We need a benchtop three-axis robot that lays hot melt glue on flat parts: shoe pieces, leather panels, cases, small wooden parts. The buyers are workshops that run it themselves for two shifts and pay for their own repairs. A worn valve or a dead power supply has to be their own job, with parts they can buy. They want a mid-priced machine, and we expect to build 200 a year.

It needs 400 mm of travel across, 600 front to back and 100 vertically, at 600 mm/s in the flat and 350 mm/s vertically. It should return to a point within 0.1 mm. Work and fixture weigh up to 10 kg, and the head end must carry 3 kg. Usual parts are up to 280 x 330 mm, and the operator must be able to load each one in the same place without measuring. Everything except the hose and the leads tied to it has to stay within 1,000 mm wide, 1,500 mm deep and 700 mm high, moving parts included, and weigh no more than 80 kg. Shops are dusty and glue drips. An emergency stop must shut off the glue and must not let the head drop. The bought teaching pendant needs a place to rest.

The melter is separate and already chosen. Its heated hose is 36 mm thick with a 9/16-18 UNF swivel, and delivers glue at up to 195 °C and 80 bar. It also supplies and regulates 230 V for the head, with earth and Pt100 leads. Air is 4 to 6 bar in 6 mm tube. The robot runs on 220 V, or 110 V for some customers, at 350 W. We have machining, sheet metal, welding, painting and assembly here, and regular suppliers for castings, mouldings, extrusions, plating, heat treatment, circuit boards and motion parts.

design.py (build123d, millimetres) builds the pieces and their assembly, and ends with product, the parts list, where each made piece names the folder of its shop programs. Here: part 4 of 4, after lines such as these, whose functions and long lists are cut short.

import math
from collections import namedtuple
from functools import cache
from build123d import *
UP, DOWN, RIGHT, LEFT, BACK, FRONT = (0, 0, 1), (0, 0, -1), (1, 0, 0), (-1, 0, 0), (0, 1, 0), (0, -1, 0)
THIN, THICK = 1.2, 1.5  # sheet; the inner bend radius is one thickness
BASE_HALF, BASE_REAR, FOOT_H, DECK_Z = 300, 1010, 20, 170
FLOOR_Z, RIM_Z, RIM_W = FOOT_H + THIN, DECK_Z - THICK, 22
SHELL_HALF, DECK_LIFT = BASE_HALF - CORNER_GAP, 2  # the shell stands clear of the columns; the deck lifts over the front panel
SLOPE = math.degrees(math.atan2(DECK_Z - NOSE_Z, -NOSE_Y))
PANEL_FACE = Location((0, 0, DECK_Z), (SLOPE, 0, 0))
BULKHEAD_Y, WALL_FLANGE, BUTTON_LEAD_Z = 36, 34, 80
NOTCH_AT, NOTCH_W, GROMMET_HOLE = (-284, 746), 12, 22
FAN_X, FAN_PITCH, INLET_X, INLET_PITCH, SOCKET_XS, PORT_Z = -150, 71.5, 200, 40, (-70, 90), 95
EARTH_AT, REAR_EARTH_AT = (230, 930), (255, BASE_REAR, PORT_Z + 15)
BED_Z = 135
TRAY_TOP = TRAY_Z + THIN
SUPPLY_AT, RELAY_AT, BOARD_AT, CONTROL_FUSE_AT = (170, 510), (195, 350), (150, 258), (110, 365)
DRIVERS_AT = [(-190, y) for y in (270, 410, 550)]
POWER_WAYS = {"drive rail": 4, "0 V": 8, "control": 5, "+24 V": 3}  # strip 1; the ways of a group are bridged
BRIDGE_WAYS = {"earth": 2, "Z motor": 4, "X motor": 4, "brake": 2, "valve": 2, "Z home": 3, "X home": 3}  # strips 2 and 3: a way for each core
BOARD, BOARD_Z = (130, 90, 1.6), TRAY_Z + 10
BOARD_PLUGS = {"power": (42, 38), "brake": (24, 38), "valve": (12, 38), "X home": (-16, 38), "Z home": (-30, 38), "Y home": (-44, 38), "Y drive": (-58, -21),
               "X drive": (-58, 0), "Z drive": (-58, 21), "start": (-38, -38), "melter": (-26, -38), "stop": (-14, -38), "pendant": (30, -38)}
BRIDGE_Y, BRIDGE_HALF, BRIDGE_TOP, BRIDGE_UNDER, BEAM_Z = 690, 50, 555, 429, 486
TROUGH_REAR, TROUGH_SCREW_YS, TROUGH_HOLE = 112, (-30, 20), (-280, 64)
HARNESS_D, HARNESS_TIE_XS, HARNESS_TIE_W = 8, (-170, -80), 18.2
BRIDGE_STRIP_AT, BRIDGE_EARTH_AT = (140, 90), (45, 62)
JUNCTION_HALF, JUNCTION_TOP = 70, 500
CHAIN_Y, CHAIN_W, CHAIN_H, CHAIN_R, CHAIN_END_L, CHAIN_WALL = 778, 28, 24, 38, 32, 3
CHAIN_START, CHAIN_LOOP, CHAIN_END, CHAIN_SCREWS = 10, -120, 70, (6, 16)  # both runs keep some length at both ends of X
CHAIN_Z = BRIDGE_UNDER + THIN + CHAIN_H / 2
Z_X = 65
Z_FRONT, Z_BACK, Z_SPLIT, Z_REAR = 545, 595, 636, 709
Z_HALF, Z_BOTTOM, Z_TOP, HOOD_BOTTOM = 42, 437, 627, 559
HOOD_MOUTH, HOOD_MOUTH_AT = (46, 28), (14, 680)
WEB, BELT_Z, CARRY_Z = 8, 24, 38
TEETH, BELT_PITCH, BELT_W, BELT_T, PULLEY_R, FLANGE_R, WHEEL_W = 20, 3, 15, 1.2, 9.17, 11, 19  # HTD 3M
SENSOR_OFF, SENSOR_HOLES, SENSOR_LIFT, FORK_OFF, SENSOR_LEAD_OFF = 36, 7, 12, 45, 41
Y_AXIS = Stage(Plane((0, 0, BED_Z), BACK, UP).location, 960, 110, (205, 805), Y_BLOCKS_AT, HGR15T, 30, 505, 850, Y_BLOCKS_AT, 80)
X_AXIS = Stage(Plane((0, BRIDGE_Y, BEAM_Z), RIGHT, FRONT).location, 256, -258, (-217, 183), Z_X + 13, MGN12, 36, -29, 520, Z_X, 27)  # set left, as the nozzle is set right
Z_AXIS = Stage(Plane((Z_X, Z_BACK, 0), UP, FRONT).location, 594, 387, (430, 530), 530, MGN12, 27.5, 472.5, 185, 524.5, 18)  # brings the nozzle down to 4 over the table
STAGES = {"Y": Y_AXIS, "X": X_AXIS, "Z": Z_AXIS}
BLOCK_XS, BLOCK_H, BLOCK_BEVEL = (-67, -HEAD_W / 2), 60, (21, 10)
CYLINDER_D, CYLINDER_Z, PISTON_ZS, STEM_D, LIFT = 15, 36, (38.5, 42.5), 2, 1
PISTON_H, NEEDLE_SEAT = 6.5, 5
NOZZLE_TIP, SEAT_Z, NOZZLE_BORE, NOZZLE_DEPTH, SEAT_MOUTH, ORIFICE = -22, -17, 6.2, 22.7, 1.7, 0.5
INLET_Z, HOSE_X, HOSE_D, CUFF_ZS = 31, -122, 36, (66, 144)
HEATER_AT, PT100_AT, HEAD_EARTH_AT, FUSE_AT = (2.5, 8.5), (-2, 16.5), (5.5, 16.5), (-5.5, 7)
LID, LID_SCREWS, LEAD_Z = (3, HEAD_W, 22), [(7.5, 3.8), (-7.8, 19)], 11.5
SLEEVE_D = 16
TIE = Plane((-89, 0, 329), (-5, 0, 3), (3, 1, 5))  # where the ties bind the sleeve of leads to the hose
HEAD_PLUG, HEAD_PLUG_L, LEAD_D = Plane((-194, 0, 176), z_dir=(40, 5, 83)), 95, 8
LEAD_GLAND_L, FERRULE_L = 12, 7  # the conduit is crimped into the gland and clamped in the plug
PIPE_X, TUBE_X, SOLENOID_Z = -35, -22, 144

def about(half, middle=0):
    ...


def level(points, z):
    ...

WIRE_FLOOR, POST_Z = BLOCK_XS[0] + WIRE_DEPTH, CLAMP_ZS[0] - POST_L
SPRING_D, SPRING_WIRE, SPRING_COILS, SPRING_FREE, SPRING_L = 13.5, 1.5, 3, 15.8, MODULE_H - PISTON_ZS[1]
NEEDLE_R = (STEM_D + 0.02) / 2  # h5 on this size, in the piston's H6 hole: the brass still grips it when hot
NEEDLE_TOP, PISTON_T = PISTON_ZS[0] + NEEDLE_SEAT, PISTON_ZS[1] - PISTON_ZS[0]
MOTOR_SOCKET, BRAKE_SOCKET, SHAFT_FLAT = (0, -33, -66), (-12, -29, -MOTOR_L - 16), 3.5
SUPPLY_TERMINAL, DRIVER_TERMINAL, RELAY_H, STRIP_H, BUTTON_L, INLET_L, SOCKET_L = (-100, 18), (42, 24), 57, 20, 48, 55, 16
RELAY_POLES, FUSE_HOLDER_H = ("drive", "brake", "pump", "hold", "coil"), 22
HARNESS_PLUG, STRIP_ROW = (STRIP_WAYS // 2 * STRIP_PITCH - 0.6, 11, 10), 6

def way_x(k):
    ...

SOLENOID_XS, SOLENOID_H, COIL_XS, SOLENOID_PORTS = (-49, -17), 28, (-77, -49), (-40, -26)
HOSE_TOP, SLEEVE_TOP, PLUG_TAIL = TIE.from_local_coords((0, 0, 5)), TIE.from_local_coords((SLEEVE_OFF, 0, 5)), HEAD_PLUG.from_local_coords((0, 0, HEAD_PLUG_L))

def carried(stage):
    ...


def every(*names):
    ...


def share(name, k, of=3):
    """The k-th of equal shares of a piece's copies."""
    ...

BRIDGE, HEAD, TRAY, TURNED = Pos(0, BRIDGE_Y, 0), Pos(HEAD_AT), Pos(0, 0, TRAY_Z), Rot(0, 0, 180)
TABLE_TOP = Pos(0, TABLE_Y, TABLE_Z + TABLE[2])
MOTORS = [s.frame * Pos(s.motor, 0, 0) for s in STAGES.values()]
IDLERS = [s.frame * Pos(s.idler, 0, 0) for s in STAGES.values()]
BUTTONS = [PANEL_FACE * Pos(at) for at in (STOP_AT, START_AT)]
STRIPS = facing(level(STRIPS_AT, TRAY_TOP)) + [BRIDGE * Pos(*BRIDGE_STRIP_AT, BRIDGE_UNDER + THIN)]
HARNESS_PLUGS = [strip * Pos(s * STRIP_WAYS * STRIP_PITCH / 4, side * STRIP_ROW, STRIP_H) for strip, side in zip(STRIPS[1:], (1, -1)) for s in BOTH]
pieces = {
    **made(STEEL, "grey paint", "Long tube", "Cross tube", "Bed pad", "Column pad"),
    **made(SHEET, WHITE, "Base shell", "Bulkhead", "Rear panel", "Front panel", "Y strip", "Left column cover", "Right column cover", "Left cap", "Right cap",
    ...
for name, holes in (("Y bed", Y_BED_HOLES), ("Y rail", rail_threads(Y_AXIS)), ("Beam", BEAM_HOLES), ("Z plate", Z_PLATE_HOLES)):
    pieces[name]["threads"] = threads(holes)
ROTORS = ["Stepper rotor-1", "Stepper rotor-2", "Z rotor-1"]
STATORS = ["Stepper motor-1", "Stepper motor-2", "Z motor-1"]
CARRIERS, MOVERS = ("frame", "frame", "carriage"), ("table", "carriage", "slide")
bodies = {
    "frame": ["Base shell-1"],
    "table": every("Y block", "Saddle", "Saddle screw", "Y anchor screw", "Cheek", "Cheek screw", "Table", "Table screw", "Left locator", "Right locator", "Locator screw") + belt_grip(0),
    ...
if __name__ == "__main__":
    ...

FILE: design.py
    pressed_in = {
        "Base shell-1": [*every("Rim nut", "Floor nut", "Tray post"), "Earth stud-1"], "Bulkhead-1": every("Bulkhead top nut") + share("Wall foot nut", 0, 2),
        "Rear panel-1": every("Rear top nut", "Inlet nut") + share("Wall foot nut", 1, 2) + ["Earth stud-3"], "Electrics tray-1": every("Tray nut", "Board post"),
        "Trough-1": [*every("Trough nut", "Chain foot nut", "Junction cover nut"), "Earth stud-2"], "Chain arm-1": every("Chain head nut"),
        "Z hood-1": every("Hood nut"), "Beam-1": every("Beam dowel"), "Piston-1": ["Needle-1"], "Bed pad-1": ["Bed dowel-1"], "Bed pad-3": ["Bed dowel-2"],
        **{f"Column pad-{2 - k}": share("Column dowel", k, 2) for k in range(2)}, **{f"Carriage arm-{k + 1}": share("Arm dowel", k, 2) for k in range(2)},
        **{f"Idler-{k + 1}": share("Outer ring", k) for k in range(3)},
    }
    joins = [
        *[[a, b, "weld"] for a in every("Cross tube") for b in every("Long tube")],  # MIG fillets
        *[[a, b, "weld"] for a, b in zip(every("Bed pad"), every("Cross tube"))],
        *[[pad, tube, "weld"] for pad, long in zip(every("Column pad"), every("Long tube")[::-1]) for tube in (long, "Cross tube-2")],
        *[[nut, f"Long tube-{k + 1}", "crimp"] for k in range(2) for nut in share("Rivet nut", k, 2)],
        *[[tie, bound, "tie"] for tie in every("Hose tie") for bound in every("Hose end", "Sleeve end")],
        *[[tie, "Trough-1", "tie"] for tie in every("Harness tie")],
        ["Head rod-1", "Head bracket-1", "clamp"], ["Lead conduit-1", "Lead gland-1", "crimp"],
        *[[copy, host, "press"] for host, some in pressed_in.items() for copy in some],  # nuts, posts and studs in sheet clinch themselves
    ]

    def shaft_joint(name, on, place):
        return {"name": name, "type": "hinge", "on": on, "moves": name, "at": (place * Pos(0, 0, BELT_Z)).position, "axis": place.z_axis.direction}

    joints = [
        *[{"name": axis, "type": "slide", "on": CARRIERS[k], "moves": MOVERS[k], "at": carried(s).position, "axis": s.frame.x_axis.direction, "range": [end - s.anchor for end in s.ends]}
          for k, (axis, s) in enumerate(STAGES.items())],
        *[shaft_joint(f"{axis} {wheel}", CARRIERS[k], places[k]) for k, axis in enumerate(STAGES) for wheel, places in (("rotor", MOTORS), ("idler", IDLERS))],
        {"name": "valve", "type": "slide", "on": "slide", "moves": "needle", "at": (HEAD * Pos(0, 0, PISTON_ZS[0])).position, "axis": UP, "range": [0, LIFT]},
    ]

    # ============================================================ cables
    def run(body, d, *points):
        """A cable's way along straight legs, with bends of three and a half diameters."""
        points = [Vector(p) for p in points]
        ways = [(b - a).normalized() for a, b in zip(points, points[1:])]
        through = [[body, points[0], ways[0]]]
        for corner, a, b in zip(points[1:], ways, ways[1:]):
            back = 3.5 * d * math.tan(math.radians(a.get_angle(b)) / 2)
            through += [[body, corner - a * back, a], [body, corner + b * back, b]]
        return [*through, [body, points[-1], ways[-1]]]

    def cable(name, d, through, finish="black rubber"):
        return {"name": name, "d": d, "finish": finish, "through": through}

    def laid(name, d, *points, finish="black rubber"):
        return cable(name, d, run("frame", d, *points), finish)

    def over(point, z):
        return point[0], point[1], z

    def hop(name, d, a, b, z, finish="grey plastic"):
        return laid(name, d, a, over(a, z), over(b, z), b, finish=finish)

    def terminal(strip, name, side, way=None):
        """One way of a named group, or the middle of the group for a cable whose cores fill it."""
        groups = BRIDGE_WAYS if strip else POWER_WAYS
        first = sum(list(groups.values())[:list(groups).index(name)])
        return tuple((STRIPS[strip] * Pos(way_x(first + ((groups[name] - 1) / 2 if way is None else way)), side * STRIP_ROW, STRIP_H)).position)

    def driver_plug(axis, what):
        x, y = DRIVERS_AT["XZY".index(axis)]
        return x + DRIVER_TERMINAL[0], y + {"signal": -28, "power": 6, "motor": 26}[what], TRAY_TOP + DRIVER_TERMINAL[1]

    def board_plug(name):
        return BOARD_AT[0] + BOARD_PLUGS[name][0], BOARD_AT[1] + BOARD_PLUGS[name][1], BOARD_Z + BOARD[2]

    def supply_terminal(x):
        return SUPPLY_AT[0] + x, SUPPLY_AT[1] + SUPPLY_TERMINAL[0], TRAY_TOP + THIN + SUPPLY_TERMINAL[1]

    def relay_tab(pole, side):
        return RELAY_AT[0] + 8.5 * (RELAY_POLES.index(pole) - 2), RELAY_AT[1] + 20 * side, TRAY_TOP + RELAY_H

    def fuse_tab(side):
        return CONTROL_FUSE_AT[0] + 13.5 * side, CONTROL_FUSE_AT[1], TRAY_TOP + FUSE_HOLDER_H

    def from_button(name, k, aside, end, z):
        """Through the bulkhead's grommet and under the front cross tube."""
        x = BUTTONS[k].position.X + aside
        reach = (BUTTONS[k].position.Z - BUTTON_LEAD_Z) / math.cos(math.radians(SLOPE))
        return laid(name, 3, *[(BUTTONS[k] * Pos(aside, 0, -deep)).position for deep in (BUTTON_L, reach)], (x, 60, BUTTON_LEAD_Z), (x, 115, LOW), (x, 185, LOW), (x, 215, z), over(end, z), end)

    def from_rear(name, d, start, end, z):
        """From the rear panel, under both rear cross tubes."""
        x = start[0]
        return laid(name, d, start, (x, 950, start[2]), (x, 915, LOW), (x, 655, LOW), (x, 625, z), over(end, z), end)

    def up_the_column(name, k):
        """One of the two harnesses that leave the deck's notch, side by side, behind the left column."""
        s, (start, end) = 1 - 2 * k, (tuple((plug * Pos(0, 0, HARNESS_PLUG[2])).position) for plug in HARNESS_PLUGS[k::2])
        x, y, z, top_x, top_y = NOTCH_AT[0] - 9 * k, NOTCH_AT[1], 138 - 9 * k, TROUGH_HOLE[0], BRIDGE_Y + TROUGH_HOLE[1] + 4.5 * s
        bow = [(x, y, 350)] if k else [(x, y, 190), (x - 1, y + 6, 240), (x + 10, y + 2, 295), (x - 9, top_y, 345)]
        low, high = BRIDGE_UNDER + THIN + HARNESS_D / 2, JUNCTION_TOP - 10
        return laid(name, HARNESS_D, start, over(start, 98 + 12 * k), (-130, start[1] + 12 * k, 98 + 12 * k), (-190 - 8 * s, 655, z), (-190 - 8 * s, y, z), (x, y, z), *bow, (top_x, top_y, 405),
                    (top_x, top_y, 476), (-195, top_y, low), (-45, top_y, low), (15, top_y, high), (end[0] - 65, top_y, high), over(end, high), end)

    def chain_loop(y):
        top = CHAIN_Z + 2 * CHAIN_R
        return [["frame", (CHAIN_START - CHAIN_END_L, y, CHAIN_Z), LEFT], ["frame", (CHAIN_LOOP, y, CHAIN_Z), LEFT], ["carriage", (CHAIN_LOOP - CHAIN_R, y, top - CHAIN_R), UP],
                ["carriage", (CHAIN_LOOP, y, top), RIGHT], ["carriage", (CHAIN_END - CHAIN_END_L, y, top), RIGHT]]

    def through_chain(name, d, aside, ways, *onward, then=(), finish="black rubber"):
        """From the junction on the trough, round the drag chain's loop, to the Z unit."""
        y, start, top = CHAIN_Y + aside, terminal(2, ways, 1), CHAIN_Z + 2 * CHAIN_R
        fixed = run("frame", d, start, over(start, 470), (60, y, 470), (28, y, CHAIN_Z), (CHAIN_START - 20, y, CHAIN_Z))
        x, _, z = onward[0]
        return cable(name, d, [*fixed, *chain_loop(y), *run("carriage", d, (CHAIN_END - 20, y, top), (x, y, top), (x, y, top + 30), (x, Z_REAR + 22, z), *onward), *then], finish)

    def at_motor(k, x, y, z):
        return tuple((MOTORS[k] * Pos(x, y, z)).position)

    def switch_lead(stage, *points, off=SENSOR_LEAD_OFF):
        return [tuple((stage.frame * Pos(stage.ends[1] + off, y, z)).position) for y, z in ((0, WEB + SENSOR_LIFT), *points)]

    def on_head(x, y, z):
        return tuple((HEAD * Pos(x, y, z)).position)

    def head_lead(name, in_gland, end, lift=0):
        """Through the gland, to the floor of the heated block's wiring room."""
        straight = [["slide", on_head(BLOCK_XS[0] - x, in_gland[0], LEAD_Z + in_gland[1]), RIGHT] for x in (LID[0] + LEAD_GLAND_L, 0)]
        return cable(name, 1.2, [*straight, ["slide", on_head(WIRE_FLOOR - lift, *end), RIGHT]], "PTFE")

    LOW, RED, EARTH = 52, "red plastic", "#7fae2a plastic"
    MOUTH = (Z_X + HOOD_MOUTH_AT[0], HOOD_MOUTH_AT[1])
    SLEEVE_WAY = [["carriage", (MOUTH[0] - 6, MOUTH[1] + 2, Z_TOP), (-0.3, -1, 0.9)], ["carriage", (42, 615, 657), (-0.35, -1, 0.35)],
                  ["carriage", (26, 555, 686), (-0.2, -1, 0.5)], ["slide", on_head(*SLEEVE_TOP), -TIE.z_dir]]
    BOND_LOOP = [(Z_X + Z_HALF - 3, y, z) for y, z in ((684, 610), (612, 598), (612, 622), (MOUTH[1] + 21, 622))]  # in the hood, beside the motor: the slack for Z
    INLET_END = BASE_REAR - INLET_L
    PIGTAIL_WAY = [["slide", on_head(HOSE_X - 22, 0, CUFF_ZS[1]), (-0.3, 0, 1)], ["slide", on_head(-154, -3, 198), UP], ["slide", on_head(*PLUG_TAIL + Vector(5, -9, -6)), (0, 0.1, 1)]]
    Y_SOCKET, X_SOCKET, Z_SOCKET = (at_motor(k, *MOTOR_SOCKET) for k in range(3))
    # Supply rails
    #   mains 110/220 V, 6 A fuse: inlet (filter, fuse, switch) -> "mains" -> power supply; earth to the studs of base, rear panel and bridge.
    #   24 V, 14.6 A from the power supply -> "24 V" and "0 V" (2.5 mm2) -> strip 1. It feeds only the stop relay's drive pole and the control fuse.
    #   24 V drive rail, 9 A, through that pole (20 A DC) -> strip 1: three drivers (3 A each, on 1.5 mm2).
    #   24 V control rail, 2 A fuse -> strip 1: motion board (0.3 A), fan (0.1 A), stop loop (0.13 A) and the brake rail.
    #   24 V brake rail, 0.45 A, through a pole of its own -> "brake rail" -> the board's 1 A fuse: Z brake and solenoid.
    #   5 V, 0.2 A from the board's regulator: controller, step outputs, pendant.
    #   230 V, 0.45 A for the head, fused and switched in the melter: hose -> "hose pigtail" -> head plug -> conduit -> "heater live" -> thermal fuse -> heater -> "heater neutral".
    #   The head's protective earth comes from the melter with them: hose -> "hose earth" -> head plug -> "block earth". So does the Pt100 pair.
    #   "head bond" only bonds the head to the robot's frame; the head stays earthed with the robot unplugged.
    # Y, X, Z motor: its driver -> "Y motor"; "motor harness" and "X motor"; "motor harness" and "Z motor". Step, direction, enable and alarm: "Y step", "X step", "Z step".
    # Z brake and solenoid: a MOSFET output of the board each -> "signal harness" -> "Z brake", "solenoid". Any driver's alarm cuts both, without the controller.
    # Home switches, start button, the stop button's second contact and the melter's ready contact: inputs of the board.
    # The stop button drops the relay, which cuts the drivers, the brake (it holds), the solenoid (the needle shuts) and the melter's pump ("pump permit").
    # Its second contact also disables the X and Y drivers. The relay holds itself, so it stays off until Start resets it; a second press starts the cycle.
    cables = [
        laid("mains", 7, (INLET_X, INLET_END, PORT_Z), (INLET_X, 935, PORT_Z), (215, 905, 50), (243, 660, 50), (243, 560, 50), (243, 500, 95), over(supply_terminal(36), 95), supply_terminal(36)),
        laid("earth", 3, (INLET_X + 8, INLET_END, PORT_Z - 15), (EARTH_AT[0] - 12, EARTH_AT[1], PORT_Z - 15), (EARTH_AT[0] - 12, EARTH_AT[1], FLOOR_Z + 4), finish=EARTH),
        laid("rear panel earth", 3, *level([(INLET_X + 8, INLET_END), (INLET_X + 8, 935), (REAR_EARTH_AT[0] - 12, 935), (REAR_EARTH_AT[0] - 12, BASE_REAR - THIN - 4)], REAR_EARTH_AT[2]), finish=EARTH),
        hop("earth to harness", 3, supply_terminal(18), terminal(1, "earth", -1), 84, EARTH),
        hop("bridge earth", 3, terminal(2, "earth", 1, 0), (BRIDGE_EARTH_AT[0] + 12, BRIDGE_Y + BRIDGE_EARTH_AT[1], BRIDGE_UNDER + THIN + 4), 464, EARTH),
        hop("24 V", 4, supply_terminal(-36), terminal(0, "+24 V", 1, 2), 74, RED),
        hop("0 V", 4, supply_terminal(-12), terminal(0, "0 V", 1, 7), 80, "blue plastic"),
        hop("relay feed", 4, terminal(0, "+24 V", -1, 2), relay_tab("drive", 1), 104, RED),
        hop("drive rail", 4, relay_tab("drive", -1), terminal(0, "drive rail", -1, 3), 104, RED),
        hop("fuse feed", 4, terminal(0, "+24 V", -1, 0), fuse_tab(1), 76, RED),
        hop("control rail", 3, fuse_tab(-1), terminal(0, "control", -1, 4), 70, RED),
        hop("brake feed", 3, terminal(0, "control", -1, 3), relay_tab("brake", 1), 110, RED),
        hop("brake rail", 3, relay_tab("brake", -1), board_plug("power"), 102, RED),
        from_button("stop feed", 0, -4, terminal(0, "control", -1, 0), 116),
        from_button("stop to relay", 0, 0, relay_tab("hold", 1), 120),
        from_button("stop sense", 0, 4, board_plug("stop"), 90),
        from_button("reset", 1, -3, relay_tab("hold", -1), 114),
        from_button("start", 1, 3, board_plug("start"), 84),
        hop("hold to relay coil", 3, relay_tab("hold", -1), relay_tab("coil", 1), 102, RED),
        hop("relay coil return", 3, relay_tab("coil", -1), terminal(0, "0 V", -1, 6), 108, "blue plastic"),
        hop("board power", 4, terminal(0, "control", -1, 1), board_plug("power"), 66, RED),
        *[hop(f"{axis} driver power", 5, terminal(0, "drive rail", side, k), driver_plug(axis, "power"), 78 + 6 * k, RED) for k, (axis, side) in enumerate((("Z", 1), ("X", -1), ("Y", 1)))],
        *[hop(f"{axis} step", 3, board_plug(f"{axis} drive"), driver_plug(axis, "signal"), z) for axis, z in (("X", 70), ("Z", 74), ("Y", 104))],
        laid("Y motor", 5, driver_plug("Y", "motor"), over(driver_plug("Y", "motor"), 80), (-125, 615, 80), (-115, 655, LOW), (Y_SOCKET[0], 850, 44), over(Y_SOCKET, 44), Y_SOCKET),
        laid("Y home", 2.5, *switch_lead(Y_AXIS, (0, LOW + 4 - BED_Z)), (0, 655, LOW + 4), (0, 625, 98), over(board_plug("Y home"), 98), board_plug("Y home")),
        *[hop(f"{axis} motor to harness", 5, driver_plug(axis, "motor"), terminal(1, f"{axis} motor", -1), 96 + 14 * k, "black rubber") for k, axis in enumerate("ZX")],
        *[hop(f"{name} to harness", 3, board_plug(name), terminal(1, name, -1), 68) for name in ("Z home", "X home", "valve", "brake")],
        from_rear("fan", 2.5, (FAN_X + 38, BASE_REAR - THIN - 25, PORT_Z - 22), terminal(0, "control", 1, 0), 122),
        from_rear("melter ready", 3, (SOCKET_XS[0], BASE_REAR - SOCKET_L, PORT_Z), board_plug("melter"), 126),
        from_rear("pump permit", 3, (SOCKET_XS[0] + 3.5, BASE_REAR - SOCKET_L, PORT_Z), relay_tab("pump", 1), 126),
        from_rear("pendant", 4, (SOCKET_XS[1], BASE_REAR - SOCKET_L, PORT_Z), board_plug("pendant"), 124),
        up_the_column("motor harness", 0), up_the_column("signal harness", 1),
        laid("X motor", 5, terminal(2, "X motor", 1), over(terminal(2, "X motor", 1), 477), (215, 792, 477), (X_SOCKET[0], 790, X_SOCKET[2]), X_SOCKET),
        laid("X home", 2.5, *switch_lead(X_AXIS, (0, -62)), over(terminal(2, "X home", 1), BEAM_Z), terminal(2, "X home", 1)),
        cable("drag chain", CHAIN_H - 2 * CHAIN_WALL, chain_loop(CHAIN_Y), "black plastic"),
        through_chain("Z motor", 5, -6, "Z motor", Z_SOCKET),
        through_chain("Z brake", 3, -2, "brake", at_motor(2, *BRAKE_SOCKET)),
        through_chain("Z home", 2.5, 1, "Z home", *switch_lead(Z_AXIS, (0, WEB + 3), (-39.5, WEB + 3), (-39.5, -20), (-35, -50), (-35, -120), off=FORK_OFF + 2)[::-1][1:]),
        through_chain("solenoid", 2.5, 4, "valve", (100, 612, 604), (100, 612, 622), (96, 686, 622), (96, 686, 641), (98, 640, 638),  # the loop in the hood is the slack for Z
                      then=[["carriage", (96, 570, 638), (-0.1, -1, 0)], ["carriage", (90, 530, 624), (-0.3, -1, -1)], ["slide", (72, 512, 576), (-2, -0.6, -4)], ["slide", on_head(-66, 0, SOLENOID_Z + SOLENOID_H + 1), DOWN]]),
        through_chain("head bond", 3, 7, "earth", (91, MOUTH[1] + 22, 611), *BOND_LOOP, (78, MOUTH[1] + 21, 617), (75, MOUTH[1] + 9, 622),
                      then=[*SLEEVE_WAY, ["slide", on_head(*PLUG_TAIL), -HEAD_PLUG.z_dir]], finish=EARTH),
        cable("sleeve of leads", SLEEVE_D, SLEEVE_WAY, "#23242e plastic"),
        cable("hose pigtail", 7, PIGTAIL_WAY), cable("hose earth", 2, PIGTAIL_WAY, EARTH),  # the earth is a core of the pigtail
        head_lead("heater live", (-1.8, -1), (FUSE_AT[0] + 1.2, FUSE_AT[1] + 1.2)), head_lead("heater neutral", (0.8, -1.8), (HEATER_AT[0] - 0.8, HEATER_AT[1] + 0.8)),
        cable("fuse to heater", 1.2, [["slide", on_head(WIRE_FLOOR, FUSE_AT[0] - 1, FUSE_AT[1] - 0.5), LEFT], ["slide", on_head(WIRE_FLOOR - 4.5, -2, FUSE_AT[1]), BACK],
                                      ["slide", on_head(WIRE_FLOOR, HEATER_AT[0], HEATER_AT[1] - 1), RIGHT]], "PTFE"),
        *[head_lead(f"Pt100 lead {k + 1}", (y, 1.8), (PT100_AT[0] + y, PT100_AT[1] - 1)) for k, y in enumerate(about(0.8))],
        head_lead("block earth", (2.2, 0), (HEAD_EARTH_AT[0] - 0.7, HEAD_EARTH_AT[1] - 5.5), 6),
        cable("heated hose", HOSE_D, [["slide", on_head(*HOSE_TOP), TIE.z_dir], ["carriage", (69, 546, 685), (0.65, 1, 0)], ["carriage", (118, 660, 648), (0.35, 1, -0.6)],
                                      ["carriage", (162, 850, 487), (0.25, 1, -1.15)], ["frame", (250, 1090, 170), (0.3, 1, -1.3)],
                                      ["frame", (300, 1300, HOSE_D / 2), BACK]], "#29282c plastic"),  # it runs on to the melter
    ]

    # ============================================================ order of assembly
    def put(what, way, travel=40, **more):
        names = [copy for name in what.split(", ") for copy in ([name] if name[-1].isdigit() else every(name))] if isinstance(what, str) else what
        return {"put": names, "from": tuple(way), "travel": travel, **more}

    def group(name, steps, way=None, travel=40):
        return [{"group": name, "steps": steps}, put([f"@{name}"], way or UP, travel)]

    def each_side(name, travel=50):
        return [put(share(name, k, 2), way, travel) for k, way in enumerate((LEFT, RIGHT))]

    def drive_steps(k):
        """Rails, motor, idler axle and home switch of one axis, on its bed."""
        axis, stage = list(STAGES.items())[k]
        out = stage.frame.z_axis.direction
        return [put(f"{axis} rail", out), put(f"{axis} rail screw", -out if stage.rail.tap else out), put([STATORS[k], ROTORS[k], *["Z brake-1"] * (axis == "Z")], -out, 90),
                *[put(share(name, k), out) for name in ("Motor screw", "Idler axle", "Switch spacer", "Home switch", "Switch screw")]]

    def belt_steps(k):
        """The belt's ends are clamped in the grip on the bench. With both wheels in its loop, it then goes onto motor shaft and axle."""
        axis, stage = list(STAGES.items())[k]
        along, across, out = (a.direction for a in (stage.frame.x_axis, stage.frame.y_axis, stage.frame.z_axis))
        near, far = (put([share("Inner ring", k)[j], share("Outer ring", k)[j]], way, 12) for j, way in enumerate((-out, out)))
        loop = [put(share("Idler", k), out), near, put(share("Bearing spacer", k), out), far, put(share("Pulley", k), out), put(share("Belt anchor", k), out),
                {"put": [f"{axis} belt-1"], "in_place": "threaded"}, put(share("Home flag", k), out), put(share("Belt clamp", k), across), put(share("Clamp screw", k), -across)]
        return [put(f"{axis} block", -along, stage.rail_l), *group(f"{axis} belt loop", loop, out), put(share("Pulley screw", k), along, 12), put(share("Circlip", k), -along, 12)]

    def arm_steps(k):
        *rear, front = share("Arm dowel", k, 2)
        return group(f"arm {k + 1}", [put([f"Carriage arm-{k + 1}"], UP), put(rear, BACK), put([front], FRONT)], FRONT)

    UNDER_BRIDGE = ["Deck screw-6", "Deck screw-8"]
    order = [
        put("Base shell", UP), put("Rim nut, Tray post, Earth stud-1", DOWN, 15), put("Floor nut", UP, 10), put("Earth lug-1", UP), put("Earth nut-1", UP),
        {"group": "frame", "steps": [put("Cross tube-2", UP), put("Long tube", DOWN), put("Cross tube-1, Cross tube-3", UP), put("Bed pad", UP), put("Column pad-1", RIGHT),
                                     put("Column pad-2", LEFT), put("Rivet nut", DOWN), put("Bed dowel", UP)]},
        {"put": ["@frame"], "path": [[0, 0, 3], [0, 1100, 0]]},
        *group("bulkhead", [put("Bulkhead", UP), put("Bulkhead top nut", DOWN, 10), put(share("Wall foot nut", 0, 2), UP, 10), put("Grommet-1, Grommet-2", BACK)], UP, 160),
        *group("rear panel", [put("Rear panel", UP), put("Rear top nut", DOWN, 10), put(share("Wall foot nut", 1, 2), UP, 10), put("Inlet nut, Fan", FRONT),
                              put("Mains inlet, Panel socket, Fan filter, Earth stud-3", BACK, 70), put("Inlet screw, Fan screw", BACK), put("Earth lug-3", FRONT),
                              put("Fan nut, Socket nut, Earth nut-3", FRONT)], BACK, 80),
        *group("front panel", [put("Front panel", UP), *[put(what, PANEL_FACE.z_axis.direction, 60) for what in ("Stop switch, Stop mushroom", "Start switch, Start cap")],
                               put("Button nut", -PANEL_FACE.z_axis.direction, 50)], FRONT, 130),
        put("Foot, Wall screw, Nose screw", DOWN),
        *group("electrics", [put("Electrics tray", UP), put("Tray nut, Board post", DOWN), *group("supply", [put("Power supply", UP), put("Supply plate", DOWN), put("Supply screw", DOWN)]),
                             put("Stepper driver, Stop relay, Control fuse, Terminal strip-1, Terminal strip-2, Motion board", UP),
                             put("Unit screw, Board screw, Supply plate screw, Harness plug-1, Harness plug-2", UP, 70)], UP, 160),
        put("Tray screw", UP),
        *group("Y unit", [put("Y bed", UP), *drive_steps(0), *belt_steps(0),
                          *[step for k, way in enumerate((BACK, FRONT)) for step in group(f"end stop {k + 1}", [put([f"End block-{k + 1}"], UP), put(share("Buffer", k), way)], UP, 50)],
                          put("End block screw", DOWN)], UP, 130),
        put("Bed screw", UP),
        *group("Z unit", [put("Z plate", FRONT), *drive_steps(2), put("Buffer ring", FRONT), put("Buffer screw", FRONT)])[:1],
        *group("bridge", [put("Beam", FRONT), *each_side("Beam dowel"), *drive_steps(1), *belt_steps(1), put("X carriage", FRONT), put("Carriage screw, X anchor screw", FRONT),
                          *group("left end", [put("End plate-1", UP), put("Buffer-5", RIGHT)], LEFT, 50),
                          *group("right end", [put("End plate-2", UP), put("Buffer post", LEFT), put("Buffer-6", LEFT)], RIGHT, 100),
                          put("Column-1", LEFT, 50), put(share("Beam bolt", 0, 2), LEFT, 50),
                          *group("trough", [put("Trough", UP), put("Trough nut, Chain foot nut, Earth stud-2, Grommet-3", DOWN), put("Junction cover nut", FRONT, 10),
                                            put("Terminal strip-3, Earth lug-2, Chain end-1", UP), put("Junction screw, Earth nut-2", UP, 20), put("Chain foot screw", UP)], DOWN, 520),
                          put("Trough screw", DOWN)])[:1],
        put("Saddle", UP), put("Saddle screw, Y anchor screw, Cheek", UP), put("Cheek screw, Y strip", UP),
        put(share("Strip screw", 0, 2), FRONT), put(share("Strip screw", 1, 2), BACK),
        put("Table", UP), put("Table screw, Left locator, Right locator", UP), put("Locator screw", UP),
        *each_side("Column dowel"), *each_side("Column packer"),
        {"put": ["@bridge"], "path": [[-20, 0, 0], [0, 0, 220]]}, put("Column-2", RIGHT, 50), put(share("Beam bolt", 1, 2), RIGHT, 50), *each_side("Column bolt"),
        put("Harness plug-3, Harness plug-4", UP), {"put": ["Deck-1"], "path": [[0, 0, DECK_LIFT], [0, -1150, 0]]}, put("Notch trim", LEFT), {"put": UNDER_BRIDGE, "path": [[0, 0, 15], [0, -900, 0]]},
        put([copy for copy in every("Deck screw") if copy not in UNDER_BRIDGE], UP, 450), put("Panel screw", UP),
        put("Fascia", FRONT), put("Fascia screw", FRONT), put("Top cover", UP, 140), put("Top cover screw", UP), put("Junction cover", BACK, 70), put("Junction cover screw", BACK),
        *arm_steps(0), *arm_steps(1), put(["@Z unit"], FRONT, 130), put("Z plate bolt", FRONT, 70), *belt_steps(2),
        put("Z slide", FRONT), put("Slide screw, Z anchor screw", FRONT),
        put("Head bracket", FRONT), put("Bracket screw", FRONT),
        *group("head", [  # it goes on and comes off as one, by the pinch screw
            put("Heated block", UP), put("Cartridge heater, Temperature sensor, Thermal fuse", LEFT), put("Keeper screw", BACK), put("Head earth tag", LEFT), put("Head earth screw", LEFT),
            put("Wiring lid", LEFT), put("Lid screw, Plug seal-3", LEFT), put("Hose elbow", LEFT),
            *group("filter", [put("Filter plug", UP), put("Plug seal-1, Filter screen", UP)], DOWN),
            *group("module", [put("Module body", UP), put("Stem seal-1", UP), put("Gland", UP), put("Gland seal", UP), *group("gland nut", [put("Gland nut", UP), put("Stem seal-2", DOWN)]),
                              put("Plug seal-2", DOWN), put("Nozzle", DOWN), *group("needle", [put("Needle", UP), put("Piston", UP), put("Piston seal", UP)], UP, 80),
                              put("Valve spring, Cap seal", UP), put("Module cap", UP), put("Cap screw, Stroke screw", UP), put("Lock nut", UP), put("Port seal", LEFT)], RIGHT),
            put("Module screw", RIGHT), put("Block fitting, Pipe seal, Barrier post", UP), put("Heat barrier", UP), put("Lower jaw", UP), put("Head rod", UP), put("Upper jaw", UP),
            put("Jaw screw", UP, 70),
            *group("solenoid", [put("Solenoid valve, Solenoid coil", UP), put("Push-in fitting-1, Release ring-1", DOWN), put("Air pipe", DOWN), put("Air tube", DOWN),
                                put("Silencer", UP), put("Push-in fitting-2, Release ring-2", UP)]),
            put("Pipe screw", BACK)], FRONT),
        put("Pinch screw", UP),
        *group("Z cover", [put("Z cover", FRONT), put("Hood strap", BACK), *each_side("Strap front screw")], UP, 200), *each_side("Z cover screw"),
        *group("hood", [put("Z hood", UP), put("Hood nut", FRONT, 10), put("Mouth trim", UP), put("Port trim", BACK)], UP, 130),
        put("Hood screw", UP), *each_side("Strap rear screw"),
        *group("chain arm", [put("Chain arm", BACK), put("Chain head nut", UP, 10), put("Chain end-2", DOWN), put("Chain head screw", DOWN)], BACK), put("Chain arm screw", BACK, 15),
        put("Left column cover", LEFT), put("Left cap", LEFT), put("Right column cover", RIGHT), put("Right cap", RIGHT),
        put("Column front screw", FRONT), put("Column rear screw", BACK),
        put("Holder bar", LEFT), put("Holder bolt", LEFT), put("Holder", FRONT, 70), put("Holder screw", FRONT),
        put("Lead gland, Lead conduit, Head plug", LEFT), put("Hose nut, Hose cuff, Hose end", UP), put("Sleeve end", HEAD_PLUG.z_dir + TIE.x_dir),
        {"put": every("Hose tie", "Harness tie"), "in_place": "tied"},
    ]

    def glide(seconds, **to):
        return {"move": to, "seconds": seconds}

    TRAVEL = TEETH * BELT_PITCH / 360  # mm of belt a degree
    THRUST = [round(torque * 1000 / math.degrees(TRAVEL)) for torque in (0.8, 1.6)]  # N, from the motor's torque at 600 rpm and at low speed

    product = {
        "name": "Benchtop three-axis hot melt dispensing robot",
        "yearly": 200,
        "pieces": pieces, "bodies": bodies, "joins": joins, "joints": joints, "cables": cables, "order": order,
        "couples": [couple for k, axis in enumerate(STAGES) for couple in (
            {"follows": f"{axis} rotor", "drive": axis, "ratio": -1 / TRAVEL, "between": [f"Pulley-{k + 1}", f"Belt anchor-{k + 1}"], "belt": f"{axis} belt-1"},
            {"follows": f"{axis} idler", "drive": f"{axis} rotor", "between": [f"Idler-{k + 1}", f"Pulley-{k + 1}"], "belt": f"{axis} belt-1"})],
        "drives": [*[{"joint": axis, "by": [STATORS[k], ROTORS[k]], "rated": THRUST[0], "peak": THRUST[1], "speed": 350 if axis == "Z" else 600, "brake": axis == "Z"} for k, axis in enumerate(STAGES)],
                   {"joint": "valve", "by": ["Module body-1", "Piston-1"], "rated": 69, "peak": 104, "speed": 200}],  # air at 4 and 6 bar under the piston; the spring takes up to 54 N of it
        "stops": [{"joint": "valve", "at": 0, "between": ["Needle-1", "Nozzle-1"]}, {"joint": "valve", "at": LIFT, "between": ["Piston-1", "Stroke screw-1"]}],
        "springs": [{"copy": "Valve spring-1", "from": ["slide", on_head(0, 0, PISTON_ZS[1] + SPRING_L)], "to": ["needle", on_head(0, 0, PISTON_ZS[1])]}],
        "tools": [{"on": "Nozzle-1", "at": on_head(0, 0, NOZZLE_TIP), "payload_kg": 3}, {"on": "Table-1", "at": TABLE_TOP.position, "payload_kg": 10}],
        "carries": [{"on": ["Table-1"], "newtons": 100}],
        "tolerances": {"Needle": {"features": [{"at": (NEEDLE_R, 0, NEEDLE_TOP - NEEDLE_SEAT / 2), "size": "h5"}]},
                       "Piston": {"features": [{"at": (STEM_D / 2, 0, NEEDLE_SEAT / 2), "size": "H6"}]}},
        "show": [glide(0.9, X=-260, Y=205), glide(0.5, Z=-100), glide(0.1, valve=LIFT), glide(0.9, X=32), glide(1, Y=-140), glide(0.9, X=-260), glide(1, Y=205),
                 glide(0.1, valve=0), glide(0.5, Z=0), glide(0.8, X=0, Y=0)],
        "spec": {
            "grams": 68000,
            "volts": 220, "watts": 350, "hot": {"Cartridge heater-1": 195}, "loads": [{"in": copy, "bar": 80} for copy in every("Heated block", "Module body")],
            "flows": [{"of": "hot melt glue", "bar": 80, "in": on_head(BLOCK_XS[0] + 10, 0, INLET_Z), "out": on_head(0, 0, SEAT_Z - 3), "open": {"valve": LIFT}, "shut": {"valve": 0}, "bore": ORIFICE}],
        },
    }
